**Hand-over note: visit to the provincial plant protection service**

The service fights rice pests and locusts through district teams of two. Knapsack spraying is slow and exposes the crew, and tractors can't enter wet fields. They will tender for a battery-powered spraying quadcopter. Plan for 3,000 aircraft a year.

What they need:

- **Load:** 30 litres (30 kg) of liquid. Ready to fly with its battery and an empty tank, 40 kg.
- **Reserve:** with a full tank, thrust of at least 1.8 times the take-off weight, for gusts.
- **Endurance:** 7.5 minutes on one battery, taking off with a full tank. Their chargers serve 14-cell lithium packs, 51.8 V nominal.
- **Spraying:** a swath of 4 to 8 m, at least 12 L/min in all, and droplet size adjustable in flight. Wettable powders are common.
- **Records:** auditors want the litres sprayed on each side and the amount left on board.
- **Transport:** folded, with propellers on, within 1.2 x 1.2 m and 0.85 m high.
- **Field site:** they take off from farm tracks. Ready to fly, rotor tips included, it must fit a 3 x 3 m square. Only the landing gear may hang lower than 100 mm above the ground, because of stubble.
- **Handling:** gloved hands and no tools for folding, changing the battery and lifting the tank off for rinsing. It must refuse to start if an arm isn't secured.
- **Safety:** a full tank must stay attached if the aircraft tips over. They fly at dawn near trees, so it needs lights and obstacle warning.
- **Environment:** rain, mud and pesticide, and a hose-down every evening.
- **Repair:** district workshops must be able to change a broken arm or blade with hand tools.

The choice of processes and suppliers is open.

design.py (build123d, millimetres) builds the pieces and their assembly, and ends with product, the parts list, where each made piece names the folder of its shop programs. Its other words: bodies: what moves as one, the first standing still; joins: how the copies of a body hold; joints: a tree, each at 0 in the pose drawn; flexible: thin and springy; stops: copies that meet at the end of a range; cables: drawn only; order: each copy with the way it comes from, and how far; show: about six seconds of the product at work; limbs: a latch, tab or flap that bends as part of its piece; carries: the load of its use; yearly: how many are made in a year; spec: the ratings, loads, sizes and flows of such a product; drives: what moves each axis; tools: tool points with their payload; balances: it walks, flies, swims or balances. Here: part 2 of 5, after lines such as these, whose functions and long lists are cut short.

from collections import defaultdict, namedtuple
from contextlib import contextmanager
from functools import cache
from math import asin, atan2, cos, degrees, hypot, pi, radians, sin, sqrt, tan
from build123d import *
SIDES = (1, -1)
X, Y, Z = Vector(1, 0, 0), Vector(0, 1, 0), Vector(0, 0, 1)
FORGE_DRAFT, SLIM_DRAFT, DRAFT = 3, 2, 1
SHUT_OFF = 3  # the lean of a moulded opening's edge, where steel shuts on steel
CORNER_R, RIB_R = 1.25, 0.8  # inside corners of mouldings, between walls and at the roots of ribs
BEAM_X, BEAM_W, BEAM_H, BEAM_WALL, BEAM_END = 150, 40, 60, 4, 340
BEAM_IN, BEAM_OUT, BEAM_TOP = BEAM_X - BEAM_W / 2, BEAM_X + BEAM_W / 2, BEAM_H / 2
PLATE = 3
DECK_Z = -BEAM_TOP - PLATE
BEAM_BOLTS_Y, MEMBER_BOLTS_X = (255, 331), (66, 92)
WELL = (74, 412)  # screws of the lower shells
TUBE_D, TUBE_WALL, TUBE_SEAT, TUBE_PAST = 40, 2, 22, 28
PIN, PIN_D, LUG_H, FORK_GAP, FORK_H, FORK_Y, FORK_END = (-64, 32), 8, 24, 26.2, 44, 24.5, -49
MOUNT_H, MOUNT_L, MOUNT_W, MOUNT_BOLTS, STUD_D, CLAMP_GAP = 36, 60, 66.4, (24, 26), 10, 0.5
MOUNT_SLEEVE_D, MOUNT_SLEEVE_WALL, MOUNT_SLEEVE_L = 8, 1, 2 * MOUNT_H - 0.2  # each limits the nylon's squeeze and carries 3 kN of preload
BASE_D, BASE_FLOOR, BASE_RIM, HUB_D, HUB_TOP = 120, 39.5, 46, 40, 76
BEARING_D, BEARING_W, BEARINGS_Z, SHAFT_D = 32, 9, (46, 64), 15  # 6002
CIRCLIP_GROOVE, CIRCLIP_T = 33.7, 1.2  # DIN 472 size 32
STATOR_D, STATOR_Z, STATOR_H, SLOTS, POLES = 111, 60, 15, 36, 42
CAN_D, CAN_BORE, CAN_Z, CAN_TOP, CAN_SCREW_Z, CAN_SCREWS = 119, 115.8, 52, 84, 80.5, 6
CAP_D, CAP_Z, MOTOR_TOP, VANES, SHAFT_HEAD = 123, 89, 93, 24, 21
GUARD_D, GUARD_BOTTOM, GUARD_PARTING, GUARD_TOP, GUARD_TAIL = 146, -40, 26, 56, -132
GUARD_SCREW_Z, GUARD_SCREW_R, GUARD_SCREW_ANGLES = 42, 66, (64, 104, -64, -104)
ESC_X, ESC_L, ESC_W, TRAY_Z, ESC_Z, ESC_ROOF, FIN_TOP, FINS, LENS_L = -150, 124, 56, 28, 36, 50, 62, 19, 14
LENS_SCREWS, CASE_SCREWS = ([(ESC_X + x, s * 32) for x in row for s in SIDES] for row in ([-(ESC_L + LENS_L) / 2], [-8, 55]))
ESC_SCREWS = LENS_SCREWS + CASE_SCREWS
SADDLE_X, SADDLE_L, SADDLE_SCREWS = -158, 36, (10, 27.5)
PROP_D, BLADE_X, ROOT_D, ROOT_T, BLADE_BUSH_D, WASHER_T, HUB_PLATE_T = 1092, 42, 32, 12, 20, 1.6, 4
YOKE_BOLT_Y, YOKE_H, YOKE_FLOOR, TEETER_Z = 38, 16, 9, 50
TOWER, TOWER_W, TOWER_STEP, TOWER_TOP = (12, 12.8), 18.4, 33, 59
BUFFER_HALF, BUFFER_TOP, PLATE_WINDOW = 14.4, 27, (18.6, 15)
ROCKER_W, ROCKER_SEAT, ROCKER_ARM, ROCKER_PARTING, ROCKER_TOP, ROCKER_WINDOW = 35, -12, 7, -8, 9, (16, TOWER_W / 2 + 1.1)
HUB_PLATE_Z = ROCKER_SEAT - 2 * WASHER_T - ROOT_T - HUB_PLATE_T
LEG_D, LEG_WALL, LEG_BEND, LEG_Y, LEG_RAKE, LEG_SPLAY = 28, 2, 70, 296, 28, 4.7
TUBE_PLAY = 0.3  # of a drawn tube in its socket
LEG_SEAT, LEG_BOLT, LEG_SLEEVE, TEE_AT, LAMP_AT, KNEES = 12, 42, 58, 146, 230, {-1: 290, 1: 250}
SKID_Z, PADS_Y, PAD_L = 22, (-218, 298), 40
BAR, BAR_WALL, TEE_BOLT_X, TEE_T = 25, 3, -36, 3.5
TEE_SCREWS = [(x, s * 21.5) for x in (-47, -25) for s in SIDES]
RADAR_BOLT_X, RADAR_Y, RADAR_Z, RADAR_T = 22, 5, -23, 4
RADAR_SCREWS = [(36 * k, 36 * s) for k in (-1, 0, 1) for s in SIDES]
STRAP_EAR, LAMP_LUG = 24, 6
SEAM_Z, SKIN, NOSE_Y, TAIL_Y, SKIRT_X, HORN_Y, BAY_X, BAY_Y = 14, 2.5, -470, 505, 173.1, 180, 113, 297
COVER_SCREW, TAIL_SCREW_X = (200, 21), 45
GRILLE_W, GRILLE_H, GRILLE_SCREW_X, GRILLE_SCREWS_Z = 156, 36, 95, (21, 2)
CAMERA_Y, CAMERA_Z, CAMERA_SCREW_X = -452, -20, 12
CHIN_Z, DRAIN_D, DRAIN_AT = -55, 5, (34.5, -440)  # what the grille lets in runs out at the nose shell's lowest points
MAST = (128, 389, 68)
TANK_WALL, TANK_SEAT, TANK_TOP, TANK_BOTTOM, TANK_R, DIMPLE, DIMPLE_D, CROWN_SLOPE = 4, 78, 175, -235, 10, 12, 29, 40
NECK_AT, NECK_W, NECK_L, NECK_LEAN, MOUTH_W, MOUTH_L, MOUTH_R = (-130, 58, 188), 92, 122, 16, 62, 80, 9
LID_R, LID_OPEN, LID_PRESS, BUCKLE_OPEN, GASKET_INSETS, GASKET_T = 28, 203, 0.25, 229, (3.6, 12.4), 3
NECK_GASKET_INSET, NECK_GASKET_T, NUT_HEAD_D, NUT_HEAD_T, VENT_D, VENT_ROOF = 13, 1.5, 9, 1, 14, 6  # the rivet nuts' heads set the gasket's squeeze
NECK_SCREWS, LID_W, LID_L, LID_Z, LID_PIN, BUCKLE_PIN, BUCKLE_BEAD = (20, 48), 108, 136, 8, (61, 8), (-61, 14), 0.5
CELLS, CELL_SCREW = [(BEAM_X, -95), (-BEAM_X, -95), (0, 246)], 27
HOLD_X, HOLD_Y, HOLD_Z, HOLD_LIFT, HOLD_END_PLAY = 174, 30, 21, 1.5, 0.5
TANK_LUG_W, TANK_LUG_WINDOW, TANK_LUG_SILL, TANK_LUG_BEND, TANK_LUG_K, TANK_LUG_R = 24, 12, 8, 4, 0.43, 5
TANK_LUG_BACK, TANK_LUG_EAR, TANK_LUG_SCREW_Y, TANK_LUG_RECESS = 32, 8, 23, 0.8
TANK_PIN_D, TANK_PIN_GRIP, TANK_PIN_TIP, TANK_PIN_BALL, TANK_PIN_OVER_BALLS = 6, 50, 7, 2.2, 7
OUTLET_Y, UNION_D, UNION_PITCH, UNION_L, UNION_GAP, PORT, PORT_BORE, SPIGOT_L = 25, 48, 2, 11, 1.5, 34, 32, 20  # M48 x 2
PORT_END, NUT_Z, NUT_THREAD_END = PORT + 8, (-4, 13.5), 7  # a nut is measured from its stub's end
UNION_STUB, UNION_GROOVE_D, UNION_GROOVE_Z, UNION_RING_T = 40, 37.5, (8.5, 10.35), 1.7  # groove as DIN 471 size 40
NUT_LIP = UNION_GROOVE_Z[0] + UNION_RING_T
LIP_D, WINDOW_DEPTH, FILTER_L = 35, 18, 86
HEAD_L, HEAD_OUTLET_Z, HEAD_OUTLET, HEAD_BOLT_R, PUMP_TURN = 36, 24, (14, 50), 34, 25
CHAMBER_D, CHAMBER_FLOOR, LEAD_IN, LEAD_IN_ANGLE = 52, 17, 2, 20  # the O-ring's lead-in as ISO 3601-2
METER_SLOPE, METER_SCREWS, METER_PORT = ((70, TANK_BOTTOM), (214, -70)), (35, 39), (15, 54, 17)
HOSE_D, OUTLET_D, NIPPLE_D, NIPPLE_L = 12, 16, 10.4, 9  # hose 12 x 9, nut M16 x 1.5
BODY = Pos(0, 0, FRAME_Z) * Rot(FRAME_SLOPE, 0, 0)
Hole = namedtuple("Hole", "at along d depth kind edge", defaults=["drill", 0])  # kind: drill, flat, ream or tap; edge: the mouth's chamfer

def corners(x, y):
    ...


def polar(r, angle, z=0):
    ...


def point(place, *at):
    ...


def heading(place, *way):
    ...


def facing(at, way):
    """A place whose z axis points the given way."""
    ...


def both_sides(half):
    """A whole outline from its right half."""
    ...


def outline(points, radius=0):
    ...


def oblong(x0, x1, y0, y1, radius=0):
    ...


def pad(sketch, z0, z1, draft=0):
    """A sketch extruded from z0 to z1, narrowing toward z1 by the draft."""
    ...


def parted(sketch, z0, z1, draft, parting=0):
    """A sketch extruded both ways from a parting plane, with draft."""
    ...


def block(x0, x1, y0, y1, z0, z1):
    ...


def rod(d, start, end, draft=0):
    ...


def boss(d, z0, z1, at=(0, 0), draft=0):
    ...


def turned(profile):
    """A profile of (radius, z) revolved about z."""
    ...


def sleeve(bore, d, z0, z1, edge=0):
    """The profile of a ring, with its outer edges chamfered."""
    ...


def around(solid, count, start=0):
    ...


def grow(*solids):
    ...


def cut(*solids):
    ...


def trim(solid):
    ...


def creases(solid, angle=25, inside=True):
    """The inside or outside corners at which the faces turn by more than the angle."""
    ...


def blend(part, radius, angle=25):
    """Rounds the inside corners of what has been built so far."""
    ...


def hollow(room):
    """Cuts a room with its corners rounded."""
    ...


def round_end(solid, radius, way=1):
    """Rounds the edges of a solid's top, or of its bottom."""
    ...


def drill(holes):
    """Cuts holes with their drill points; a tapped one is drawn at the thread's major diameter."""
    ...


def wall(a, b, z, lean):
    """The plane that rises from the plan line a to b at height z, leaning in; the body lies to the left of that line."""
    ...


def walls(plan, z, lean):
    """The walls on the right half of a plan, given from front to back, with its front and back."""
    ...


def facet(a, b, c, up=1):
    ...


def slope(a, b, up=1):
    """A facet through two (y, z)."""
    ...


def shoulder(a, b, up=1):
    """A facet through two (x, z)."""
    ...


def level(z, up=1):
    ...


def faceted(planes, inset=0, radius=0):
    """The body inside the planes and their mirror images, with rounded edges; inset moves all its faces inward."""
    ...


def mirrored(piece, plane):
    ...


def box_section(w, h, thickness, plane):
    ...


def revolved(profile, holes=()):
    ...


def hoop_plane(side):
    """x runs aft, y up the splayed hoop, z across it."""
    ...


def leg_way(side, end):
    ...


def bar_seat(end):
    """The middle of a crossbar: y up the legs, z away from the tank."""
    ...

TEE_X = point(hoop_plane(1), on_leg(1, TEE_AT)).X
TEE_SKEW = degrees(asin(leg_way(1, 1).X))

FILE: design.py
def leg_socket_holes(side):
    way, across = leg_way(side, -1), heading(hoop_plane(side), Z)
    return [Hole(way * (LEG_SLEEVE + 1), -way, LEG_D + TUBE_PLAY, LEG_SLEEVE + 1 - LEG_SEAT, "flat", 1.5),
            Hole(way * LEG_BOLT + across * 19, -across, 5.5, 39),
            *[Hole((0, LEG_Y - y, 0), -Z, 6, 13, "tap") for y in BEAM_BOLTS_Y]]


def make_right_leg_socket(raw=False):
    """Front right and rear left."""
    way, across = leg_way(1, -1), heading(hoop_plane(1), Z)
    with BuildPart() as part:
        grow(facing((0, 0, 0), way) * turned([(0, -8), (17.5, -8), (17.5, LEG_SLEEVE), (0, LEG_SLEEVE + 3)]) & block(-50, 50, -80, 50, -90, -4))
        grow(Rot(0, -LEG_SPLAY, 0) * (Plane.YZ * parted(oblong(-44, 52, -11, 3.5, 2), -18.8, 18.8, FORGE_DRAFT)))
        grow(*[rod(17, way * LEG_BOLT, way * LEG_BOLT + across * 19 * s, 8) for s in SIDES])
        blend(part, 1)
        if not raw:
            split(bisect_by=Plane.XY, keep=Keep.BOTTOM)
            cut(rod(LEG_D + TUBE_PLAY, way * LEG_SLEEVE, way * (LEG_SLEEVE + 4)))
            drill(leg_socket_holes(1))
    return part.part


def make_left_leg_socket(raw=False):
    return mirrored(make_right_leg_socket(raw), Plane.YZ)


BAR_END = TEE_X - 16
CROSSBAR_HOLES = [Hole((s * x, 0, BAR / 2), -Z, 4.5, BAR + 1) for s in SIDES for x in (RADAR_BOLT_X, TEE_X + TEE_BOLT_X)]


def make_crossbar():
    with BuildPart() as part:
        extrude(box_section(BAR, BAR, BAR_WALL, Plane.YZ), BAR_END, both=True)
        drill(CROSSBAR_HOLES)
    return part.part


def half_sleeve(d, length, gap):
    """The upper half of a cylinder along y, with draft on its ends."""
    return rod(d, Y * -length, Y * length) & pad(oblong(-d, d, -length / 2, length / 2), gap, d, DRAFT)


def tee_mouth(side):
    """The flared end of the crossbar's pocket."""
    return pad(oblong(side * -90, side * -51, -BAR / 2 - 0.75, BAR / 2 + 0.75), 0, BAR / 2, SHUT_OFF)


def make_right_tee_half():
    skew, top = Rot(0, 0, TEE_SKEW), BAR / 2 + TEE_T
    with BuildPart() as part:
        grow(skew * half_sleeve(LEG_D + 2 * TEE_T, 62, CLAMP_GAP))
        grow(pad(oblong(-53, -5, -top, top), CLAMP_GAP, top, DRAFT))
        grow(pad(oblong(-52, -8, -26, 26, 4), CLAMP_GAP, 4.5, DRAFT))
        grow(boss(11, 10, 18, draft=DRAFT))
        grow(pad(oblong(-52.5, -50.5, -top - 1.5, top + 1.5), CLAMP_GAP, top + 1.5, DRAFT))  # the rib round its mouth
        cut(skew * rod(LEG_D, Y * -40, Y * 40))
        cut(pad(oblong(-60, 0, -BAR / 2 - 0.25, BAR / 2 + 0.25), 0, BAR / 2, DRAFT), tee_mouth(1))
        cut(*[boss(3.6, 5, 0, at, DRAFT) for at in TEE_SCREWS], *[boss(4.8, 19, 10, (x, 0), DRAFT) for x in (0, TEE_BOLT_X)])
    return part.part


def make_left_tee_half():
    return mirrored(make_right_tee_half(), Plane.YZ)


def make_lamp_strap():
    gap = LAMP_LUG / 2
    with BuildPart() as part:
        grow(half_sleeve(LEG_D + 7, 18, gap), pad(oblong(-STRAP_EAR - 6, STRAP_EAR + 6, -8, 8, 5), gap, gap + 4, DRAFT))
        cut(rod(LEG_D, Y * -20, Y * 20), *[boss(4.6, gap + 4, gap, (s * STRAP_EAR, 0), DRAFT) for s in SIDES])
    return part.part


SKID_PAD_HOLES = [Hole((19, 0, 0), -X, 4.5, 38)]


def make_skid_pad(raw=False):
    with BuildPart() as part:
        grow(parted(outline(both_sides([(3, -SKID_Z), (13, 1 - SKID_Z), (18.5, -8), (18.5, 7)]), 1.5), -PAD_L / 2, PAD_L / 2, 0.5))
        cut(boss(LEG_D, -PAD_L, PAD_L))
        if not raw:
            drill(SKID_PAD_HOLES)
    return part.part


BAR_TILT = degrees(asin(heading(BODY * bar_seat(-1), Z).Z))


def on_bar(front, up):
    """(y, z) from the crossbar's middle, with the floor's axes."""
    return tuple(polar(-front, -BAR_TILT) + polar(up, 90 - BAR_TILT))[:2]


RADAR_W = 88
RADAR_BRACKET = [on_bar(12.5, -15), on_bar(12.5, 12.5), on_bar(3, 12.5), on_bar(3, 16.5), on_bar(16.5, 16.5), on_bar(16.5, -16),
                 (-20.5, RADAR_Z + RADAR_T),
                 (-38, RADAR_Z + RADAR_T), (-38, RADAR_Z), (48, RADAR_Z), (48, RADAR_Z + RADAR_T), (-16.3, RADAR_Z + RADAR_T)]
RADAR_BRACKET_HOLES = [*[Hole((s * RADAR_BOLT_X, *on_bar(16.5, 0)), (0, *on_bar(-1, 0)), 4.5, RADAR_T + 1) for s in SIDES],
                       *[Hole((x, RADAR_Y + y, RADAR_Z), Z, 4.5, RADAR_T + 1) for x, y in RADAR_SCREWS]]


def make_radar_bracket():
    with BuildPart() as part:
        extrude(Plane.YZ * outline(RADAR_BRACKET), RADAR_W / 2, both=True)
        drill(RADAR_BRACKET_HOLES)
    return part.part


# ---------------------------------------------------------------- covers

LEAN = 0.03
NOSE_PLAN = [(119, NOSE_Y), (184, -384), (203, -312), (179, -236)]
TAIL_PLAN = [(179, 236), (203, 312), (178, 408), (75, TAIL_Y)]
CANOPY_WINGS = [*walls(NOSE_PLAN, SEAM_Z, LEAN), facet((111, -468, 31), (201, -310, 49), (125, -325, 63)), slope((-468, 37), (-296, 85)),
                level(-10, -1)]
CANOPY_HUMP = [wall((0, NOSE_Y + 1.5), (50, NOSE_Y + 1.5), SEAM_Z, LEAN), wall((SKIRT_X, -300), (SKIRT_X, -HORN_Y), SEAM_Z, 0.018),
               wall((50, -HORN_Y), (0, -HORN_Y), SEAM_Z, LEAN), facet((76, -468, 42), (142, -296, 91), (160, -315, 50)),
               shoulder((153, 91), (172.5, 48)),
               slope((-468, 42), (-296, 91)), level(91), level(-12, -1)]
CANOPY_PANEL = [slope((-468, 39.5), (-296, 87.5), -1), facet((46, -468, 39.5), (86, -296, 87.5), (97, -296, 91), -1), level(130), level(0, -1),
                wall((0, -490), (9, -490), 0, 0), wall((9, -280), (0, -280), 0, 0)]
TAIL_TOP = [*walls(TAIL_PLAN, SEAM_Z, LEAN), shoulder((150, 62), (202, 48)), slope((430, 62), (504, 34)),
            facet((177, 408, 40), (75, 504, 30), (140, 400, 62)),
            level(62), level(-10, -1)]
TAIL_HORNS = [*walls([(SKIRT_X, HORN_Y), (SKIRT_X, 300)], SEAM_Z, 0.018), shoulder((155, 54), (172.5, 45)), level(54), level(-12, -1)]
NOSE_BOTTOM = [*walls(NOSE_PLAN, SEAM_Z, -LEAN), slope((-469, -14), (-446, CHIN_Z), -1), facet((117, -469, -12), (183, -384, 2), (96, -446, CHIN_Z), -1),
               shoulder((198, 0), (114, CHIN_Z), -1), level(CHIN_Z, -1), level(40)]
TAIL_BOTTOM = [*walls(TAIL_PLAN, SEAM_Z, -LEAN), slope((504, -8), (455, -55), -1), facet((177, 408, 0), (75, 504, -6), (70, 455, -55), -1),
               shoulder((198, 0), (114, -55), -1), level(-55, -1), level(40)]
CHIN_RECESSES = [(0, 24, CAMERA_Z), (66, 21, -30), (-66, 21, -30)]  # middle, half width, ceiling


def bay(end):
    """The opening between a cover's horns."""
    plan = [(BAY_X - 11, end * BAY_Y), (BAY_X, end * (BAY_Y - 11)), (BAY_X, end * 100)]
    return [*walls(plan[::-end], 36, -LEAN), level(140), level(-30, -1)]


@cache
def canopy_body(inset):
    body = faceted(CANOPY_WINGS, inset, 4).fuse(faceted(CANOPY_HUMP, inset, 4))
    return body.cut(faceted(CANOPY_PANEL, -inset)).cut(faceted(bay(-1), -inset, 5))


@cache
def rear_cover_body(inset):
    x, y, z = MAST
    body = faceted(TAIL_TOP, inset, 4).fuse(faceted(TAIL_HORNS, inset, 4), *[boss(48 - 2 * inset, 35, z - inset, (s * x, y), 9) for s in SIDES])
    return body.cut(faceted(bay(1), -inset, 5))


@cache
def lower_body(end, inset):
    body = faceted(TAIL_BOTTOM if end > 0 else NOSE_BOTTOM, inset, 4)
    wells = [boss(13 + 2 * inset, -60, DECK_Z - SKIN + inset, (s * WELL[0], end * WELL[1]), 3) for s in SIDES]
    body = body.cut(*[round_end(well, CORNER_R + inset) for well in wells])
    for x, half, z in CHIN_RECESSES if end < 0 else []:
        recess = pad(oblong(x - half - inset, x + half + inset, -490, -437.5 + inset, 4 + inset), -60, z + inset, 2)
        body = body.cut(round_end(recess, CORNER_R + inset))
    return body


def grille_opening(z0, z1):
    with BuildSketch(Plane.XZ.offset(-NOSE_Y - 3.3), mode=Mode.PRIVATE) as oval:
        with Locations((0, SEAM_Z)):
            SlotOverall(GRILLE_W + 0.6, GRILLE_H + 0.6)
    return Solid.extrude(oval.sketch.face(), Y * -40) & block(-100, 100, -520, -400, z0, z1)


def cover_notches(end):
    """Room for the frame and the two hinge roots, open toward the seam."""
    frame = [pad(oblong(-BEAM_OUT - play, BEAM_OUT + play, end * y0, end * y1), SEAM_Z - 4, 36, draft)
             for play, y0, y1, draft in ((0.5, HORN_Y + 4, 320, DRAFT), (1.4, HORN_Y - 10, HORN_Y + 7, SHUT_OFF))]
    hinge = outline([(end * 341, SEAM_Z - 4), (end * 323, 41), (end * 228, 41), (end * 218, SEAM_Z - 4)])
    return [*frame, *[Plane.YZ * pad(hinge, s * 160, s * 260) for s in SIDES]]


def skirt_screws(end):
    """Seats on a cover's outside: the point, and the way out."""
    y, z = COVER_SCREW
    return [(Vector(s * (SKIRT_X - 0.1), end * y, z), X * s) for s in SIDES]


def face_screws(x, y, z):
    way = 1 if y > 0 else -1
    return [(Vector(s * x, y - way * (LEAN * abs(z - SEAM_Z) - 0.05), z), Y * way) for s in SIDES]


def cover_holes(seats, d=3.4):
    return [Hole(at + out, -out, d, SKIN + 1.4) for at, out in seats]


CANOPY_HOLES = cover_holes(skirt_screws(-1) + face_screws(GRILLE_SCREW_X, NOSE_Y, GRILLE_SCREWS_Z[0]))
NOSE_SHELL_HOLES = cover_holes(face_screws(GRILLE_SCREW_X, NOSE_Y, GRILLE_SCREWS_Z[1]))
REAR_COVER_HOLES = cover_holes(skirt_screws(1)) + cover_holes(face_screws(TAIL_SCREW_X, TAIL_Y, COVER_SCREW[1]), 2.7)
TAIL_SHELL_HOLES = [Hole(at, -out, 1.7, 13) for at, out in face_screws(TAIL_SCREW_X, TAIL_Y, COVER_SCREW[1])]


def make_canopy(raw=False):
    with BuildPart() as part:
        grow(canopy_body(0))
        split(bisect_by=Plane.XY.offset(SEAM_Z))
        blend(part, CORNER_R, 45)
        hollow(canopy_body(SKIN))
        cut(*cover_notches(-1), grille_opening(0, 50))
        if not raw:
            drill(CANOPY_HOLES)
    return part.part


def make_rear_cover(raw=False):
    with BuildPart() as part:
        grow(rear_cover_body(0))
        split(bisect_by=Plane.XY.offset(SEAM_Z))
        blend(part, CORNER_R, 45)
        hollow(rear_cover_body(SKIN).split(Plane.XY.offset(SEAM_Z - 4)))
        cut(*cover_notches(1), *[boss(8.5, MAST[2] - 5, MAST[2] + 1, (s * MAST[0], MAST[1])) for s in SIDES])
        if not raw:
            drill(REAR_COVER_HOLES)
    return part.part


def shell_mouth(end):
    """A lower shell ends open at the end member."""
    return pad(oblong(-260, 260, end * 200, end * (BEAM_END + 5.5)), 45, -70, SHUT_OFF)


def lower_shell(end):
    grow(lower_body(end, 0))
    hollow(lower_body(end, SKIN))
    split(bisect_by=Plane.XY.offset(SEAM_Z), keep=Keep.BOTTOM)
    cut(shell_mouth(end), *[boss(3.4, DECK_Z - 4, DECK_Z + 1, (s * WELL[0], end * WELL[1])) for s in SIDES])


def make_nose_shell(raw=False):
    with BuildPart() as part:
        lower_shell(-1)
        cut(grille_opening(-20, 28))
        cut(*[boss(d, CAMERA_Z - 1, CAMERA_Z + 4, (x, CAMERA_Y)) for x, d in ((-CAMERA_SCREW_X, 3.4), (0, 8), (CAMERA_SCREW_X, 3.4))])
        cut(*[boss(DRAIN_D, CHIN_Z - 1, CHIN_Z + SKIN + 1, (s * DRAIN_AT[0], DRAIN_AT[1])) for s in SIDES])
        if not raw:
            drill(NOSE_SHELL_HOLES)
    return part.part


def make_tail_shell(raw=False):
    inner = TAIL_Y - SKIN
    with BuildPart() as part:
        lower_shell(1)
        for s in SIDES:
            x = s * TAIL_SCREW_X
            grow(pad(oblong(x - 2.9, x + 2.9, inner - 10, inner + 1.5), -22, SEAM_Z - 0.3, 0.5) & lower_body(1, 0.8))
            grow(pad(oblong(x - 2.55, x + 2.55, inner - 9.6, inner - 0.3), SEAM_Z - 0.3, 26, 0.8))
        if not raw:
            drill(TAIL_SHELL_HOLES)
    return part.part


GRILLE_BACK = NOSE_Y + SKIN + 0.6


def make_nose_grille():
    """The oval mesh; its flange ties canopy and nose shell together. z points forward from the flange."""
    half = GRILLE_W / 2
    with BuildPart() as part:
        grow(pad(oblong(-GRILLE_SCREW_X - 7, GRILLE_SCREW_X + 7, -17, 12, 4), 0, -2.5, DRAFT))
        with BuildSketch(Plane.XY.offset(-2.5)):
            SlotOverall(GRILLE_W, GRILLE_H)
        extrude(amount=2.5)
        with BuildSketch():
            SlotOverall(GRILLE_W, GRILLE_H)
        extrude(amount=4.5, taper=DRAFT)
        with BuildSketch(Plane.XY.offset(-2.5)):
            SlotOverall(GRILLE_W - 5, GRILLE_H - 5)
        extrude(amount=5, taper=DRAFT, mode=Mode.SUBTRACT)
        mesh = [(6 * k + 3 * (row % 2), 5 * row) for row in range(-2, 3) for k in range(-13, 13)]
        with BuildSketch():
            with Locations(*[(x, y) for x, y in mesh if hypot(max(abs(x) - half + GRILLE_H / 2, 0), y) < 12.5]):
                RegularPolygon(2.4, 4)
        extrude(amount=5, mode=Mode.SUBTRACT)
        screws = [(s * GRILLE_SCREW_X, z - SEAM_Z) for s in SIDES for z in GRILLE_SCREWS_Z]
        grow(*[boss(6.5, -2, -8, at, DRAFT) for at in screws])
        cut(*[boss(2.4, -8, 0, at, 0.5) for at in screws])
    return part.part


# ---------------------------------------------------------------- tank

NECK = Pos(*NECK_AT) * Rot(0, -NECK_LEAN, 0)
TANK_PLAN = [(136, -156), (189, -104), (189, 170), (100, 279)]
TANK_RIM = [*[(at + out * 3, out) for at, out in walls(TANK_PLAN, TANK_SEAT, LEAN)], level(TANK_SEAT + 21), level(TANK_SEAT + 2, -1)]
TANK_HEAD = [*walls(TANK_PLAN, TANK_SEAT, LEAN), slope((-154, 138), (-80, TANK_TOP)),
             shoulder((187, 126), (124, TANK_TOP)),
             facet((134, -154, 134), (187, -103, 123), (110, -72, TANK_TOP)), slope((175, TANK_TOP), (277, 122)),
             facet((187, 170, 112), (100, 277, 116), (88, 160, TANK_TOP)),
             level(TANK_TOP), level(TANK_SEAT, -1)]
TANK_SUMP = [*walls([(100, -141), (114.5, -122), (114.5, 178), (86, 219)], TANK_SEAT, -0.02), slope((-136, -160), (-35, TANK_BOTTOM), -1),
             slope(*METER_SLOPE, -1),
             shoulder((110, -175), (55, TANK_BOTTOM), -1), level(TANK_BOTTOM, -1), level(TANK_SEAT + 22)]
TANK_BROW = [*walls([(130, -180), (92, -143)], TANK_SEAT, 0), slope((-156, TANK_SEAT + 22), (-143.5, TANK_SEAT)),
             level(60, -1)]  # the notch over the battery
METER_LOW, METER_HIGH = (Vector(0, *at) for at in METER_SLOPE)
METER = Plane(METER_LOW + (METER_HIGH - METER_LOW) * 0.62, x_dir=-X, z_dir=slope(*METER_SLOPE, -1)[1]).location
TANK_LUG_NUTS = [(x, HOLD_Y + y, TANK_SEAT) for x, y in corners(HOLD_X, TANK_LUG_SCREW_Y)]

TANK_HOLES = [Hole((0, OUTLET_Y, TANK_BOTTOM), Z, PORT_BORE + 4, TANK_WALL + 2),
              *[Hole(point(METER, x, y, 0), heading(METER, -Z), 6, TANK_WALL + 2) for x, y in corners(*METER_SCREWS)],
              *[Hole(point(NECK, x, y, 0), heading(NECK, -Z), 6, TANK_WALL + 2) for x, y in corners(*NECK_SCREWS)],
              *[Hole(at, Z, 6, TANK_WALL + 2) for at in TANK_LUG_NUTS]]


@cache
def tank_body(inset):
    x, y, z = NECK_AT
    w, length = NECK_W / 2 + 2 - inset, NECK_L / 2 + 2 - inset
    neck = pad(oblong(x - w, x + w, y - length, y + length, 24 - inset), 112, z + 30, 1.5) & NECK * block(-150, 150, -150, 150, -150, -inset)
    body = faceted(TANK_HEAD, inset, TANK_R)
    for lobe in (faceted(TANK_SUMP, inset, TANK_R), neck.fillet(6 - inset, neck.faces().sort_by(Axis.Z)[-1].edges())):
        joined = body.fuse(lobe).solid()
        crease = [edge for edge in joined.edges() if all(solid.shell().distance_to(edge @ 0.5) < 1e-3 for solid in (lobe, body))]
        body = joined.fillet(1.5 + inset, crease).solid()
    back = inset * tan(radians(CROWN_SLOPE / 2))
    crown = pad(oblong(back - 86, 86 - back, 124 + back, 166 - back, 16 - back), TANK_TOP - 3 - inset, TANK_TOP + 4 - inset, 90 - CROWN_SLOPE)
    body = body.fuse(faceted(TANK_RIM, inset, 8), crown)
    sockets = [boss(DIMPLE_D + 2 * inset, TANK_SEAT - 1 + inset, TANK_SEAT + DIMPLE + inset, at, 5) for at in CELLS]
    return body.cut(faceted(TANK_BROW, -inset), *[socket.fillet(1 + inset, socket.edges().group_by(Axis.Z)[-1]) for socket in sockets])


def make_tank():
    with BuildPart() as part:
        grow(tank_body(0))
        cut(tank_body(TANK_WALL))
        with BuildSketch(Plane(NECK)):
            RectangleRounded(MOUTH_W, MOUTH_L, MOUTH_R)
        extrude(amount=TANK_WALL + 1, both=True, mode=Mode.SUBTRACT)
        drill(TANK_HOLES)
    return part.part


TANK_LUG_Z = TANK_SEAT - NUT_HEAD_T + TANK_LUG_RECESS
TANK_LUG_FOLD = -PLATE / 2 - TANK_LUG_BEND
TANK_LUG_ALLOWANCE = pi / 2 * (TANK_LUG_BEND + TANK_LUG_K * PLATE)
TANK_LUG_SEATS = [Hole((0, s * TANK_LUG_SCREW_Y, 0), Z, NUT_HEAD_D + 0.5, TANK_LUG_RECESS, "flat") for s in SIDES]


def tank_lug_leg():
    """The straight part of the leg; x runs from the bend to the tip."""
    sill = TANK_LUG_Z - PLATE - TANK_LUG_BEND - HOLD_Z + TANK_PIN_D / 2 + HOLD_LIFT
    with BuildSketch(mode=Mode.PRIVATE) as leg:
        Rectangle(sill + TANK_LUG_SILL, TANK_LUG_W, align=(Align.MIN, Align.CENTER))
        fillet(leg.vertices().group_by(Axis.X)[-1], TANK_LUG_R)
        with Locations((sill - TANK_LUG_WINDOW / 2, 0)):
            RectangleRounded(TANK_LUG_WINDOW, TANK_LUG_WINDOW, TANK_PIN_D / 2, mode=Mode.SUBTRACT)
    return leg.sketch.face()


def make_tank_lug(flat=False):
    """Its leg hangs beside the beam, in line with both screws. The window clears the pin all round, so that the load cells carry the whole tank,
    and meets it when the tank lifts. The rivet nuts' heads locate it. z points away from the tank."""
    half, width = TANK_LUG_W / 2, TANK_LUG_SCREW_Y + TANK_LUG_EAR
    with BuildPart() as part:
        with BuildSketch() as foot:
            add(oblong(-TANK_LUG_BACK, TANK_LUG_EAR, -width, width))
            add(oblong(TANK_LUG_FOLD, TANK_LUG_EAR, -half - PLATE, half + PLATE), mode=Mode.SUBTRACT)
            rows = foot.vertices().group_by(Axis.X)
            fillet(rows[0] + rows[-1], TANK_LUG_R)
            with Locations(*[(TANK_LUG_FOLD, s * (half + PLATE / 2)) for s in SIDES]):
                SlotCenterToCenter(PLATE, PLATE, mode=Mode.SUBTRACT)  # bend reliefs
            if flat:
                add(oblong(TANK_LUG_FOLD, TANK_LUG_FOLD + TANK_LUG_ALLOWANCE, -half, half))
                add(Pos(TANK_LUG_FOLD + TANK_LUG_ALLOWANCE, 0) * tank_lug_leg())
            with Locations(*[seat.at for seat in TANK_LUG_SEATS]):
                Circle(2.25, mode=Mode.SUBTRACT)
        extrude(amount=PLATE)
        if not flat:
            section = Plane.YZ.offset(TANK_LUG_FOLD) * oblong(-half, half, 0, PLATE)
            revolve(section, Axis((TANK_LUG_FOLD, 0, PLATE + TANK_LUG_BEND), -Y), 90)
            extrude(Plane((PLATE / 2, 0, PLATE + TANK_LUG_BEND), x_dir=Z, z_dir=-X) * tank_lug_leg(), PLATE, dir=-X)
            drill(TANK_LUG_SEATS)
    return part.part


def lid_plan(inset=0):
    return oblong(inset - LID_W / 2, LID_W / 2 - inset, inset - LID_L / 2, LID_L / 2 - inset, LID_R - inset)


def knuckle(pin, y0, y1, x, z):
    """A hinge knuckle round a pin at (x, z), on a web that reaches to x and stands on z."""
    px, pz = pin
    way = 1 if px > x else -1
    side = outline([(x, z), (px + way * 4.4, z), (px + way * 4, pz + 2), (px + way * 2, pz + 4), (px - way * 2, pz + 4), (x, pz - 1)])
    return Plane.XZ * pad(side, -80, 80) & pad(oblong(-90, 90, y0, y1), z, pz + 6, DRAFT)


NECK_RING_HOLES = [Hole((LID_PIN[0], 26, LID_PIN[1]), -Y, 2.9, 8), Hole((LID_PIN[0], -26, LID_PIN[1]), Y, 2.9, 8)]


def bead_groove():
    groove = [(0.9, 0), (1.5, BUCKLE_BEAD + 0.1), (2.4, BUCKLE_BEAD + 0.1), (3.5, 0)]
    return Plane.XZ * pad(outline([(BUCKLE_PIN[0] + x, z) for x, z in groove]), -15, 15)


def make_neck_ring(raw=False):
    with BuildPart() as part:
        grow(pad(lid_plan(), 0, 3, DRAFT), pad(lid_plan(5), 3, LID_Z + 4, DRAFT))
        grow(pad(oblong(BUCKLE_PIN[0] - 0.1, 2 - LID_W / 2, -14, 14), 0, 3, DRAFT))  # the buckle's ledge
        blend(part, CORNER_R)
        cut(bead_groove())
        cut(round_end(pad(lid_plan(7.8), LID_Z + 5, 3, DRAFT), CORNER_R, -1))
        cut(pad(oblong(-MOUTH_W / 2, MOUTH_W / 2, -MOUTH_L / 2, MOUTH_L / 2, MOUTH_R), 0, 3), *[boss(4.5, 0, 3, at) for at in corners(*NECK_SCREWS)])
        for s in SIDES:
            grow(knuckle(LID_PIN, s * 20.5, s * 25, LID_W / 2 + 1, 0), pad(oblong(LID_W / 2 - 2, LID_PIN[0], s * 20.5, s * 25), 0, 3, DRAFT))
        if not raw:
            drill(NECK_RING_HOLES)
    return part.part


LID_ROOF, LID_TOP = LID_Z + 8.5, LID_Z + 17
TANK_LID_HOLES = [*[Hole((LID_PIN[0], s * 21, LID_PIN[1]), Y * -s, 3.2, 7) for s in SIDES],
                  *[Hole((BUCKLE_PIN[0], s * 21, BUCKLE_PIN[1]), Y * -s, 2.9, 7) for s in SIDES]]


def lid_body(inset):
    brim, dome = pad(lid_plan(inset), 4, LID_ROOF - inset, 2), pad(lid_plan(11 + inset), LID_ROOF - inset, LID_TOP - inset, 35)
    body = round_end(brim, CORNER_R + SKIN - inset).fuse(round_end(dome, CORNER_R + SKIN - inset))
    return body.fillet(CORNER_R + inset, creases(body))


def make_tank_lid(raw=False):
    with BuildPart() as part:
        grow(lid_body(0))
        for s in SIDES:
            grow(knuckle(LID_PIN, s * 16, s * 20.2, LID_W / 2 - 1.5, 4), knuckle(BUCKLE_PIN, s * 16, s * 20.2, 1.5 - LID_W / 2, 4))
        blend(part, CORNER_R)
        cut(lid_body(SKIN))
        cut(boss(VENT_D, LID_TOP - 4, LID_TOP + 1))
        if not raw:
            drill(TANK_LID_HOLES)
    return part.part


LID_BUCKLE_HOLES = [Hole((*BUCKLE_PIN, 16), -Z, 3.1, 32)]


def make_lid_buckle(raw=False):
    """Hooks under the neck ring's ledge with a bead, which the gasket's push keeps in its groove; its ramp draws the lid down 4 mm."""
    x, z = BUCKLE_PIN
    hook = [(x, z - 1), (x - 3.2, z), (x - 4.6, 4), (x - 4.6, -3), (x - 7, -12), (x - 4, -12), (x - 1.4, -3.4), (x + 8, -3.4), (x + 9, -1.8),
            (x + 3.2, 0), (x + 2.2, BUCKLE_BEAD), (x + 1.6, BUCKLE_BEAD), (x + 1.1, 0), (x - 1.4, 0), (x - 1.4, 4)]
    with BuildPart() as part:
        grow(parted(outline(hook), -15.5, 15.5, DRAFT), *[boss(7, 0, s * 15.5, BUCKLE_PIN, DRAFT) for s in SIDES])
        blend(part, CORNER_R, 50)
        cut(*[boss(2.7, s * 15.5, 0, BUCKLE_PIN, 0.5) for s in SIDES])
        if not raw:
            drill(LID_BUCKLE_HOLES)
    return part.part


def make_lid_gasket():
    with BuildPart() as part:
        with BuildSketch():
            add(lid_plan(GASKET_INSETS[0]))
            add(lid_plan(GASKET_INSETS[1]), mode=Mode.SUBTRACT)
        extrude(amount=GASKET_T)
    return part.part


def make_neck_gasket():
    with BuildPart() as part:
        with BuildSketch():
            add(lid_plan(NECK_GASKET_INSET))
            RectangleRounded(MOUTH_W, MOUTH_L, MOUTH_R, mode=Mode.SUBTRACT)
            with Locations(*corners(*NECK_SCREWS)):
                Circle(NUT_HEAD_D / 2, mode=Mode.SUBTRACT)
        extrude(amount=NECK_GASKET_T)
    return part.part


def make_vent_plug():
    """The red breather, with its pull loop and tail; a barb holds it in the lid, and a valve under its four holes lets air in only."""
    r = VENT_D / 2
    with BuildPart() as part:
        with BuildSketch():
            add(outline([(-42, -5), (-10, -15), (36, -12), (36, 12), (-10, 15), (-42, 5)], 4))
            with Locations((22, 0)):
                SlotOverall(18, 14, mode=Mode.SUBTRACT)
        extrude(amount=3)
        grow(turned([(0, 0), (r + 0.25, 0), (r + 0.2, -SKIN), (r + 0.7, -SKIN - 0.5), (r - 0.3, -6), (0, -6)]))
        grow(boss(16, 3, VENT_ROOF + 2.5, draft=8), pad(oblong(-36, -6, -1.3, 1.3), 3, 8, DRAFT))
        cut(boss(10.4, -6, VENT_ROOF, draft=DRAFT), boss(2.4, VENT_ROOF, 10), *around(boss(1.8, VENT_ROOF, 10, (3.2, 0)), 4, 45))
    return part.part


# ---------------------------------------------------------------- pump group

def union_stub(raw):
    """The outside of a stub that a nut draws into the manifold, from its end. It is turned and grooved after moulding"""
    r, (z0, z1) = UNION_STUB / 2, UNION_GROOVE_Z
    groove = [(r, z0), (UNION_GROOVE_D / 2, z0), (UNION_GROOVE_D / 2, z1), (r, z1)]
    return [(r + 0.15, 0), (r + 0.35, 14)] if raw else [(r - 0.4, 0), (r, 0.4), *groove, (r, 14)]


def make_tank_spigot(raw=False):
    stub = [(r, z - SPIGOT_L) for r, z in union_stub(raw)]
    neck = [(UNION_STUB / 2 + 0.35, 14 - SPIGOT_L)] * (not raw) + [(UNION_STUB / 2 + 0.5, -4)]
    return revolved([(PORT_BORE / 2 + 0.8, -SPIGOT_L), *stub, *neck, (27, -4), (27, -0.3), (17.9, 0), (17.9, 3), (PORT_BORE / 2 + 0.5, 3)])


PORT_MOUTH = [(UNION_STUB / 2 + 0.7, PORT_END), (UNION_STUB / 2 + 0.25, PORT_END - 0.8), (UNION_STUB / 2 + 0.15, PORT), (LIP_D / 2, PORT),
              (LIP_D / 2, PORT + UNION_GAP), (0, PORT + UNION_GAP)]


def make_manifold():
    """A cross: the tank above, the filter window below, a pump at each side. The lip in each mouth centres its O-ring and sets the squeeze."""
    end = [(UNION_D / 2, PORT_END - UNION_L), (UNION_D / 2, PORT_END), *PORT_MOUTH]
    port, branch = (turned([(0, 0), (waist, 0), (r, PORT_END - UNION_L - 1), *end]) for waist, r in ((18.5, 18.5), (16.5, 18.3)))
    with BuildPart() as part:
        grow(*[facing((0, 0, 0), Z * s) * port for s in SIDES])
        grow(*[facing((0, 0, 0), X * s) * branch for s in SIDES])
        for way in (Z, -Z, X, -X):
            cut(manifold_bore(way))
    return part.part


def manifold_bore(way):
    """The bore from below runs up to a ledge, on which the filter's rim seats."""
    mouth, ledge = way * (PORT + UNION_GAP), Z * (FILTER_L + 0.2 - WINDOW_DEPTH - UNION_GAP - PORT)
    return rod(PORT_BORE + 1, mouth, (0, 0, 0), 5) if way.X else rod(PORT_BORE + 1, mouth, ledge, 30 if way.Z > 0 else 0.65)


def make_union_nut(raw=False):
    """Swivels on its stub, behind a retaining ring, and draws it onto the O-ring however the pump or the manifold is turned."""
    (z0, z1), r, core, lip = NUT_Z, UNION_D / 2, (UNION_D - UNION_PITCH) / 2, UNION_STUB / 2 + 0.25
    bore = [(core, NUT_LIP), (core + 0.13, z0)] if raw else [(core, NUT_LIP), (core, NUT_THREAD_END), (r, NUT_THREAD_END), (r, z0)]
    with BuildPart() as part:
        grow(turned([(r + 3.4, z0), (r + 3.1, z1), (lip + 0.1, z1), (lip, NUT_LIP), *bore]))
        grow(*around(pad(oblong(r + 2.5, r + 5.2, -1.6, 1.6), z0, z1, DRAFT), 24))
    return part.part


def make_filter_window():
    r = UNION_STUB / 2
    return revolved([(0, -WINDOW_DEPTH - 3), (r - 0.3, -WINDOW_DEPTH - 3), (r - 0.1, -NUT_LIP), (r + 2.4, -NUT_LIP), (r + 2.5, 2.7 - NUT_LIP),
                     (r, 2.7 - NUT_LIP), (r - 0.15, 0), (16.8, 0), (16.5, -WINDOW_DEPTH), (0, -WINDOW_DEPTH)])


HEAD_BOLTS = [polar(HEAD_BOLT_R, 20 + 90 * k) for k in range(4)]
NIPPLE = [(NIPPLE_D / 2 - 0.7, NIPPLE_L), (NIPPLE_D / 2, NIPPLE_L - 2.5), (NIPPLE_D / 2, 0.5), (OUTLET_D / 2, 0)]


def pump_outlet_bore():
    x, y = HEAD_OUTLET
    return rod(7.8, (x, y + NIPPLE_L, HEAD_OUTLET_Z), (x, 14, HEAD_OUTLET_Z), 0.5)


def pump_chamber():
    """Its mouth is a cone with rounded edges, wider than the O-ring on the motor's pilot."""
    r, throat = CHAMBER_D / 2, HEAD_L - LEAD_IN
    lead = [(r, throat), (r + LEAD_IN * tan(radians(LEAD_IN_ANGLE)), HEAD_L)]
    with BuildSketch(Plane.XZ, mode=Mode.PRIVATE) as section:
        add(outline([(0, CHAMBER_FLOOR), (r - (throat - CHAMBER_FLOOR) * tan(radians(DRAFT)), CHAMBER_FLOOR), *lead, (r + 2, HEAD_L),
                     (r + 2, HEAD_L + 1), (0, HEAD_L + 1)]))
        fillet([section.vertices().sort_by_distance(at)[0] for at in lead], 0.4)
    return Solid.revolve(section.sketch.face(), 360, Axis.Z)


def make_pump_head(raw=False):
    """Axial inlet, tangential outlet. The hose is pushed over the nipple, and its nut squeezes the wall by a quarter."""
    x, y = HEAD_OUTLET
    with BuildPart() as part:
        grow(turned([(0, 0), *union_stub(raw), (29.2, 14), (29.5, HEAD_OUTLET_Z), (29.2, HEAD_L), (0, HEAD_L)]))
        grow(facing((x, y, HEAD_OUTLET_Z), Y) * turned([(0, NIPPLE_L), *NIPPLE, (OUTLET_D / 2, -y), (0, -y)]))
        grow(*[boss(10.5, HEAD_OUTLET_Z, HEAD_L, at, DRAFT) for at in HEAD_BOLTS])
        grow(Pos(HEAD_BOLTS[0]) * pad(oblong(3, 5.4, -2, 2), HEAD_OUTLET_Z, HEAD_OUTLET_Z + 3, 0.5))  # the gate's pad
        cut(turned([(0, 0), (16.8, 0), (16.6, 14), (8, 14), (8, CHAMBER_FLOOR), (0, CHAMBER_FLOOR)]), pump_chamber())
        cut(pump_outlet_bore(), *[boss(4.8, HEAD_L, HEAD_OUTLET_Z, at, DRAFT) for at in HEAD_BOLTS])
    return part.part


def flatted(d, z0, z1, flat):
    """A round with one flat, which carries the torque."""
    return boss(d, z0, z1) & block(-d, flat, -d, d, z0, z1)


def make_impeller():
    with BuildPart() as part:
        grow(boss(46, 0, 2.5), boss(10, 0, -4, draft=DRAFT))
        grow(*around(pad(oblong(8, 22.5, -1.1, 1.1), 0, -8.5, DRAFT), 6))
        cut(flatted(5, -4, 2.5, 2))
    return part.part


# ---------------------------------------------------------------- motor pod

ALONG_ARM = Rot(0, 0, -90)  # turns y onto the arm's axis


def make_mount_half():
    """Two of these clamp the tube; the hollow stud keys into its wall and lets the nozzle's cable through."""
    x, y = MOUNT_BOLTS
    with BuildPart() as part:
        grow(ALONG_ARM * half_sleeve(TUBE_D + 7, MOUNT_L, CLAMP_GAP))
        grow(pad(oblong(-MOUNT_L / 2 - 1, MOUNT_L / 2 + 1, -MOUNT_W / 2, MOUNT_W / 2, 6), CLAMP_GAP, 4.5, DRAFT))
        grow(*[pad(oblong(at - 1.9, at + 1.9, -y, y), 4, MOUNT_H, 0.7) for at in (-x, 0, x)])
        grow(*[pad(oblong(-x, x, s * 14 - 1.7, s * 14 + 1.7), 10, MOUNT_H, 0.7) for s in SIDES])
        grow(*[boss(13.6, 4, MOUNT_H, at, 0.5) for at in corners(x, y)], boss(12, 15, MOUNT_H - 3, draft=DRAFT))
        cut(rod(TUBE_D - 0.1, X * -40, X * 40))
        blend(part, RIB_R)
        grow(boss(STUD_D, 21, TUBE_D / 2 - TUBE_WALL, draft=DRAFT))
        cut(*[boss(MOUNT_SLEEVE_D + 0.8, MOUNT_H, CLAMP_GAP, at, 0.5) for at in corners(x, y)], boss(7, MOUNT_H, 17, draft=DRAFT))
    return part.part


def make_mount_sleeve():
    return revolved(sleeve(MOUNT_SLEEVE_D - 2 * MOUNT_SLEEVE_WALL, MOUNT_SLEEVE_D, -MOUNT_SLEEVE_L, 0))


MOTOR_GUARD_HOLES = [hole for a in GUARD_SCREW_ANGLES for hole in (
    Hole(polar(GUARD_SCREW_R + 8, a, GUARD_SCREW_Z), polar(-1, a), 9, 7.4), Hole(polar(GUARD_SCREW_R, a, GUARD_SCREW_Z), polar(-1, a), 4.5, 7))]


def guard_room():
    """The hollows for motor, mount, tube and hose, all open upward."""
    top, r = GUARD_TOP + 2, TUBE_D / 2 + 0.3
    channel = outline(both_sides([(r, 0), (r + top * tan(radians(SHUT_OFF)), top)]))
    return [boss(BASE_D + 4, top, MOUNT_H - 1, draft=4), pad(oblong(-34, 34, -35.5, 35.5, 6), top, GUARD_BOTTOM - 2, DRAFT),
            pad(oblong(20, 58, -12, 12, 6), top, GUARD_BOTTOM - 2, DRAFT), rod(2 * r, X * (GUARD_TAIL - 3), X * -20),
            Plane.YZ * pad(channel, GUARD_TAIL - 3, -20)]


def make_motor_guard(raw=False):
    r, z = GUARD_D / 2, GUARD_PARTING
    keel = [shoulder((r, 14), (41, GUARD_BOTTOM), -1), slope((r, -4), (61.5, GUARD_BOTTOM), -1), slope((-62, -24), (-42, GUARD_BOTTOM), -1)]
    tail = [*walls([(32, GUARD_TAIL), (35, -40)], z, -LEAN), shoulder((32, -10), (18, -29), -1), slope((GUARD_TAIL, -24), (-112, -29), -1),
            level(-29, -1), level(60)]
    with BuildPart() as part:
        with BuildSketch(Plane.XZ):
            with BuildLine():
                Polyline((r - 2, 47), (r - 6.5, GUARD_TOP), (0, GUARD_TOP), (0, GUARD_BOTTOM), (r - 7, GUARD_BOTTOM))
                ThreePointArc((r - 7, GUARD_BOTTOM), (r - 2.2, -6), (r, z))
                Line((r, z), (r - 2, 47))
            make_face()
        revolve(axis=Axis.Z)
        grow(parted(outline([(-84, -31), (-45, -55), (-45, 55), (-84, 31)], 4), -26, GUARD_TOP - 3, 3, z))
        grow(parted(outline([(55, -36), (75, -17), (75, 17), (55, 36)], 5), -18, GUARD_TOP - 2, 4, z))
        trim(ALONG_ARM * faceted(keel))
        grow(parted(oblong(70, 75.2, -6, 6), z - 3, z + 3, 0.5, z))  # the gate's pad
        grow(ALONG_ARM * faceted(tail, radius=3) & block(-200, 0, -50, 50, -50, z))
        for room in guard_room():
            cut(room)
        if not raw:
            drill(MOTOR_GUARD_HOLES)
    return part.part


MOTOR_BASE_HOLES = [*[Hole((x, y, MOUNT_H), Z, 5, 16, "tap") for x, y in corners(*MOUNT_BOLTS)],
                    *[Hole(polar(BASE_D / 2, a, GUARD_SCREW_Z), polar(-1, a), 4, 7.5, "tap") for a in GUARD_SCREW_ANGLES]]
BEARING_SHOULDER, BEARING_SEAT, SHAFT_SEAT = BEARINGS_Z[1] + BEARING_W, BEARING_D - 0.02, SHAFT_D - 0.04  # 32 N7
CIRCLIP_Z = (BEARINGS_Z[0] - CIRCLIP_T - 0.1, BEARINGS_Z[0])


def make_motor_base(raw=False):
    """A vented dish with the hub that carries stator and bearings; lift bears on the shoulder at the top of the bore, a landing on the circlip."""
    r = BASE_D / 2
    with BuildPart() as part:
        grow(turned([(15, MOUNT_H), (r, MOUNT_H), (r - 0.3, BASE_RIM), (r - 5, BASE_RIM), (r - 5.4, BASE_FLOOR), (25, BASE_FLOOR),
                     (22.8, BASE_FLOOR + 2),
                     (21, HUB_TOP), (13, HUB_TOP)]))
        grow(*[boss(11, BASE_FLOOR, 50, at, SLIM_DRAFT) for at in corners(*MOUNT_BOLTS)])
        grow(*[Rot(0, 0, degrees(atan2(y, x))) * pad(oblong(20, r - 3, -1.8, 1.8), BASE_FLOOR, BASE_RIM - 1, 3) for x, y in corners(*MOUNT_BOLTS)])
        vent = pad(outline([(34, -3.5), (51, -6), (51, 6), (34, 3.5)], 2.5), BASE_FLOOR + 1, MOUNT_H, 4)
        cut(*[solid for start in (-21, 0, 21) for solid in around(vent, 4, start)])
        cut(pad(oblong(-r - 3, -r + 10, -17, 17), BASE_RIM + 1, BASE_FLOOR, 5))  # way for the phase leads
        if not raw:
            cut(boss(BEARING_SEAT, MOUNT_H, BEARING_SHOULDER), turned(sleeve(HUB_D, 50, STATOR_Z, HUB_TOP)))
            cut(boss(BEARING_D + 1.2, MOUNT_H, MOUNT_H + 1, draft=45), boss(CIRCLIP_GROOVE, *CIRCLIP_Z))
            drill(MOTOR_BASE_HOLES)
    return part.part


CAN_ANGLES = [360 * k / CAN_SCREWS for k in range(CAN_SCREWS)]
CAP_LUG_Z = 77
ROTOR_CAP_HOLES = [*[Hole((0, s * YOKE_BOLT_Y, MOTOR_TOP), -Z, 6, 13, "tap") for s in SIDES],
                   *[Hole(polar(CAN_BORE / 2, a, CAN_SCREW_Z), polar(-1, a), 3, 7, "tap") for a in CAN_ANGLES]]


def make_rotor_cap(raw=False):
    """The top of the bell: its vanes are the motor's fan, and six lugs centre the can."""
    r = CAP_D / 2
    with BuildPart() as part:
        grow(turned([(0, MOTOR_TOP + 1), (r - 5, MOTOR_TOP + 1), (r - 3, MOTOR_TOP), (r - 0.15, CAP_Z + 3), (r, CAP_Z), (14, CAP_Z), (12, CAP_Z - 2),
                     (10, BEARING_SHOULDER - 1), (0, BEARING_SHOULDER - 1)]))
        grow(*around(pad(oblong(46, CAN_D / 2, -1.3, 1.3), CAP_Z, CAN_TOP - 0.4, 3), VANES))
        grow(*around(pad(oblong(10, 47, -1.6, 1.6), CAP_Z, CAN_TOP - 1, 3), CAN_SCREWS))
        grow(*around(pad(oblong(52.2, 58.9, -4.5, 4.5, 1), CAP_Z, CAP_LUG_Z, SLIM_DRAFT), CAN_SCREWS))
        grow(*[boss(12, CAP_Z, 82, (0, s * YOKE_BOLT_Y), 3) for s in SIDES])
        if not raw:
            split(bisect_by=Plane.XY.offset(MOTOR_TOP), keep=Keep.BOTTOM)
            cut(boss(SHAFT_SEAT, 70, MOTOR_TOP), boss(30, 70, BEARING_SHOULDER), turned(sleeve(CAN_BORE - 0.04, 130, 70, CAN_TOP)))
            drill(ROTOR_CAP_HOLES)
    return part.part


ROTOR_CAN = sleeve(CAN_BORE, CAN_D, CAN_Z, CAN_TOP, 0.3)
ROTOR_CAN_HOLES = [Hole(polar(CAN_D / 2, a, CAN_SCREW_Z), polar(-1, a), 3.2, 3) for a in CAN_ANGLES]
SHAFT_END = BEARINGS_Z[0] + 0.3
MOTOR_SHAFT = [(0, SHAFT_END), (SHAFT_D / 2 - 0.6, SHAFT_END), (SHAFT_D / 2 + 0.005, SHAFT_END + 1), (SHAFT_D / 2 + 0.005, MOTOR_TOP),
               (SHAFT_HEAD / 2 - 0.05, MOTOR_TOP), (SHAFT_HEAD / 2 - 0.05, MOTOR_TOP + 3), (0, MOTOR_TOP + 3)]  # 15 k5; the head is the yoke's pilot
MOTOR_SHAFT_HOLES = [Hole((0, 0, SHAFT_END), Z, 6, 12, "tap")]
SPACER_L = BEARINGS_Z[1] - BEARINGS_Z[0] - BEARING_W
INNER_SPACER, OUTER_SPACER = sleeve(SHAFT_D + 0.2, 19, 0, SPACER_L, 0.3), sleeve(28, BEARING_D - 0.2, 0, SPACER_L, 0.3)


def make_rotor_can():
    return revolved(ROTOR_CAN, ROTOR_CAN_HOLES)


def make_motor_shaft():
    return revolved(MOTOR_SHAFT, MOTOR_SHAFT_HOLES)


def make_inner_spacer():
    return revolved(INNER_SPACER)


def make_outer_spacer():
    return revolved(OUTER_SPACER)


ESC_IN, ESC_OUT = ESC_X - ESC_L / 2, ESC_X + ESC_L / 2


def phase_notch(z0, z1):
    return pad(oblong(ESC_OUT - 6, ESC_OUT + 4, -16, 16), z0, z1, 5)


CONTROLLER_CASE_HOLES = [Hole((*at, ESC_Z), Z, 3.3, 4.2) for at in CASE_SCREWS]
FIN_PITCH, FIN_GAP, DEEP_GAPS, RIB_DEPTH = 6.4, 4, 15, 2.5
FIN_GAPS = [(ESC_OUT - 6.5 - k * FIN_PITCH, FIN_TOP - ESC_ROOF if k < DEEP_GAPS else RIB_DEPTH) for k in range(FINS - 1)]  # place, depth


def controller_lug(x, y):
    return pad(oblong(x - 4.5, x + 4.5, y * 0.8, y * 1.13, 3), ESC_Z, ESC_Z + 4, 3)


def make_controller_case(raw=False):
    """Deep fins over the transistors, a ribbed hump over the capacitors."""
    half = ESC_W / 2
    with BuildPart() as part:
        grow(pad(oblong(ESC_IN, ESC_OUT, -half, half, 4), ESC_Z, FIN_TOP, SLIM_DRAFT))
        ribs = [x - FIN_PITCH / 2 for x, _ in FIN_GAPS[:-1]]  # the fins run on down the flanks
        grow(*[pad(oblong(x - 1.8, x + 1.8, -half - 1.2, half + 1.2), ESC_Z, FIN_TOP - 4, SLIM_DRAFT) for x in ribs])
        trim(Plane.YZ * pad(outline(both_sides([(half + 9, ESC_Z), (half - 5, FIN_TOP)])), ESC_IN - 1, ESC_OUT + 1))
        grow(*[controller_lug(*at) for at in CASE_SCREWS])
        cut(pad(oblong(ESC_IN + 2.5, ESC_OUT - 2.5, 2.5 - half, half - 2.5, 2), ESC_Z, ESC_ROOF - 2.5, 3))
        cut(pad(oblong(ESC_IN + 3.6, FIN_GAPS[DEEP_GAPS][0], 4.5 - half, half - 4.5, 3), ESC_ROOF - 2.5, FIN_TOP - 5, 8),
            phase_notch(ESC_Z, ESC_Z + 3.5))
        if not raw:
            cut(*[block(x - FIN_GAP / 2, x + FIN_GAP / 2, -half - 2, half + 2, FIN_TOP - depth, FIN_TOP) for x, depth in FIN_GAPS])
            drill(CONTROLLER_CASE_HOLES)
    return part.part


def make_controller_lens():
    x0, x1, half = ESC_IN - LENS_L, ESC_IN - 0.2, ESC_W / 2
    with BuildPart() as part:
        grow(pad(oblong(x0, x1, -half, half, 4), ESC_Z, FIN_TOP - 1, 1.5))
        fillet(part.edges().group_by(Axis.Z)[-1], 2.5)
        grow(*[controller_lug(*at) for at in LENS_SCREWS])
        blend(part, RIB_R)
        cut(round_end(pad(oblong(x0 + 2, x1 - 2, 2 - half, half - 2, 2), ESC_Z, FIN_TOP - 3.2, 1.5), RIB_R))
        cut(*[boss(3.4, ESC_Z, ESC_Z + 4, at, DRAFT) for at in LENS_SCREWS])
    return part.part


def make_controller_bumper():
    """The rubber hump across a rear controller's inner end."""
    with BuildPart() as part:
        grow(pad(oblong(-5.5, 5.5, -22, 22, 2), 0, 7, 5))
        trim(Plane.YZ * pad(outline(both_sides([(23, 0), (23, 1.5), (9, 3.5), (4, 6.5)])), -6, 6))
    return part.part


def tray_hollows():
    half = ESC_W / 2 - 1.5
    pan = pad(oblong(ESC_IN - LENS_L + 2, ESC_OUT - 2, -half, half, 2), ESC_Z, TRAY_Z + 2.5, DRAFT)
    return [round_end(pan, CORNER_R, -1), phase_notch(ESC_Z + 1, ESC_Z - 3), *[boss(2.4, ESC_Z, TRAY_Z - 1, at, 0.5) for at in ESC_SCREWS]]


def make_controller_tray():
    half, x0 = ESC_W / 2, ESC_IN - LENS_L
    screws = [(SADDLE_X + x, y) for x, y in corners(*SADDLE_SCREWS)]
    with BuildPart() as part:
        grow(pad(oblong(x0 - 1, ESC_OUT + 1, -half - 1.8, half + 1.8, 5), ESC_Z, TRAY_Z, DRAFT))
        grow(pad(oblong(SADDLE_X - SADDLE_L / 2, SADDLE_X + SADDLE_L / 2, -25, 25, 2), TRAY_Z, CLAMP_GAP, 0.6))
        blend(part, CORNER_R)
        grow(*[boss(7, ESC_Z, TRAY_Z - 1, at, DRAFT) for at in ESC_SCREWS])
        grow(*[boss(7.6, TRAY_Z + 2.5, CLAMP_GAP, at, 0.6) for at in screws])
        grow(*[boss(7.8, ESC_Z, TRAY_Z + 2.5, at, DRAFT) for at in screws])
        cut(*tray_hollows())
        cut(pad(oblong(SADDLE_X - 15.3, SADDLE_X + 15.3, -22, 22, 2), 0, TRAY_Z + 3, 0.6))
        cut(rod(TUBE_D - 0.1, X * -200, X * -100))
        cut(*[boss(2.9, CLAMP_GAP, TRAY_Z + 0.5, at, 0.5) for at in screws])
    return part.part


def make_tray_strap():
    with BuildPart() as part:
        grow(ALONG_ARM * half_sleeve(TUBE_D + 6, SADDLE_L, CLAMP_GAP), pad(oblong(-16, 16, -32, 32, 4), CLAMP_GAP, 4.5, DRAFT))
        grow(*[Pos(x, 0, 0) * ALONG_ARM * half_sleeve(TUBE_D + 10, 3.4, CLAMP_GAP) for x in (-15.5, 0, 15.5)])
        cut(rod(TUBE_D - 0.1, X * -30, X * 30), *[boss(4, 4.5, CLAMP_GAP, at, DRAFT) for at in corners(*SADDLE_SCREWS)])
    return part.part

# ---------------------------------------------------------------- propeller

HUB_YOKE_HOLES = [Hole((0, 0, 0), Z, SHAFT_HEAD, 3.5, "flat", 0.5), *[Hole((0, s * YOKE_BOLT_Y, YOKE_H), -Z, 6.6, YOKE_H + 1) for s in SIDES],
                  Hole((0, TOWER_W / 2, TEETER_Z), -Y, 10, TOWER_W + 2, "ream")]


def tower(inset=0):
    x, y = TOWER
    return pad(oblong(inset - x, x - inset, inset - y, y - inset, 5), YOKE_FLOOR, TOWER_TOP, FORGE_DRAFT)


def make_hub_yoke(raw=False):
    """A bar on the bell, with the tower from which the rocker hangs."""
    with BuildPart() as part:
        grow(pad(outline(both_sides([(11, -50), (17, -15), (17, 15), (11, 50)]), 8), 0, YOKE_FLOOR, FORGE_DRAFT))
        grow(tower(), *[pad(oblong(-8.5, 8.5, s * 24, s * 47, 7), YOKE_FLOOR, YOKE_H, FORGE_DRAFT) for s in SIDES])
        blend(part, 1)
        if not raw:
            cut(*[block(-20, 20, s * TOWER_W / 2, s * 20, TOWER_STEP, TOWER_TOP) for s in SIDES])
            drill(HUB_YOKE_HOLES)
    return part.part


def make_teeter_buffer():
    """A hard rubber collar, stretched over the tower; the ends of the hub plate's window stop on it"""
    with BuildPart() as part:
        grow(pad(oblong(-BUFFER_HALF, BUFFER_HALF, -BUFFER_HALF, BUFFER_HALF, 6), YOKE_FLOOR + 1, BUFFER_TOP))
        cut(tower(0.3))
    return part.part


# On the buffer a blade's tip passes 58 over its arm, and 35 with the rubber squeezed to half.
TEETER = degrees(atan2(PLATE_WINDOW[0], -HUB_PLATE_Z) - asin(BUFFER_HALF / hypot(PLATE_WINDOW[0], HUB_PLATE_Z)))
HUB_ROCKER_HOLES = [*[Hole((0, s * (ROCKER_W / 2 + 2), 0), Y * -s, 15, 2, "flat") for s in SIDES],
                    Hole((0, ROCKER_W / 2, 0), -Y, PIN_D, ROCKER_W + 2, "ream", 0.3),
                    *[Hole((s * BLADE_X, 0, ROCKER_SEAT + ROCKER_ARM), -Z, 8.1, ROCKER_ARM + 1, edge=0.3) for s in SIDES]]


def hub_plan(waist):
    end = BLADE_X + 13
    return outline(both_sides([(20, -waist), (end, -11), (end, 11), (20, waist)]), 10)


def make_hub_rocker(raw=False):
    """Two cheeks straddle the tower; the blades hang under its arms, below the teeter bolt."""
    (x, y), waist = ROCKER_WINDOW, ROCKER_W / 2 + 1.5
    with BuildPart() as part:
        grow(parted(hub_plan(waist), ROCKER_SEAT, ROCKER_SEAT + ROCKER_ARM, FORGE_DRAFT, ROCKER_PARTING))
        cheeks = pad(oblong(-12, 12, 0.3 - waist, waist - 0.3, 3), ROCKER_PARTING, ROCKER_TOP, FORGE_DRAFT)
        grow(cheeks & Plane.XZ * pad(outline(both_sides([(14, ROCKER_PARTING - 8), (8, ROCKER_TOP)]), 6), -waist, waist))
        cut(*[pad(oblong(1 - x, x - 1, 1 - y, y - 1, 5), z, ROCKER_PARTING, FORGE_DRAFT) for z in (ROCKER_SEAT, ROCKER_TOP)])
        if not raw:
            cut(pad(oblong(-x, x, -y, y, 4), ROCKER_SEAT, ROCKER_TOP))
            drill(HUB_ROCKER_HOLES)
    return part.part


def make_hub_plate():
    x, y = PLATE_WINDOW
    with BuildPart() as part:
        with BuildSketch():
            add(hub_plan(y + 6.5))
            RectangleRounded(2 * x, 2 * y, 4, mode=Mode.SUBTRACT)
            with GridLocations(2 * BLADE_X, 0, 2, 1):
                Circle(4.1, mode=Mode.SUBTRACT)
        extrude(amount=HUB_PLATE_T)
    return part.part


def camber_point(station, share):
    """A point of a blade section's mean line, at a share of the chord from the leading edge."""
    x, lead, trail, angle, _, rise = station
    y = lead + (trail - lead) * share
    return Vector(x, y, rise + y * tan(radians(angle)) + 0.14 * min(x / 100, 1) * (lead - trail) * share * (1 - share))
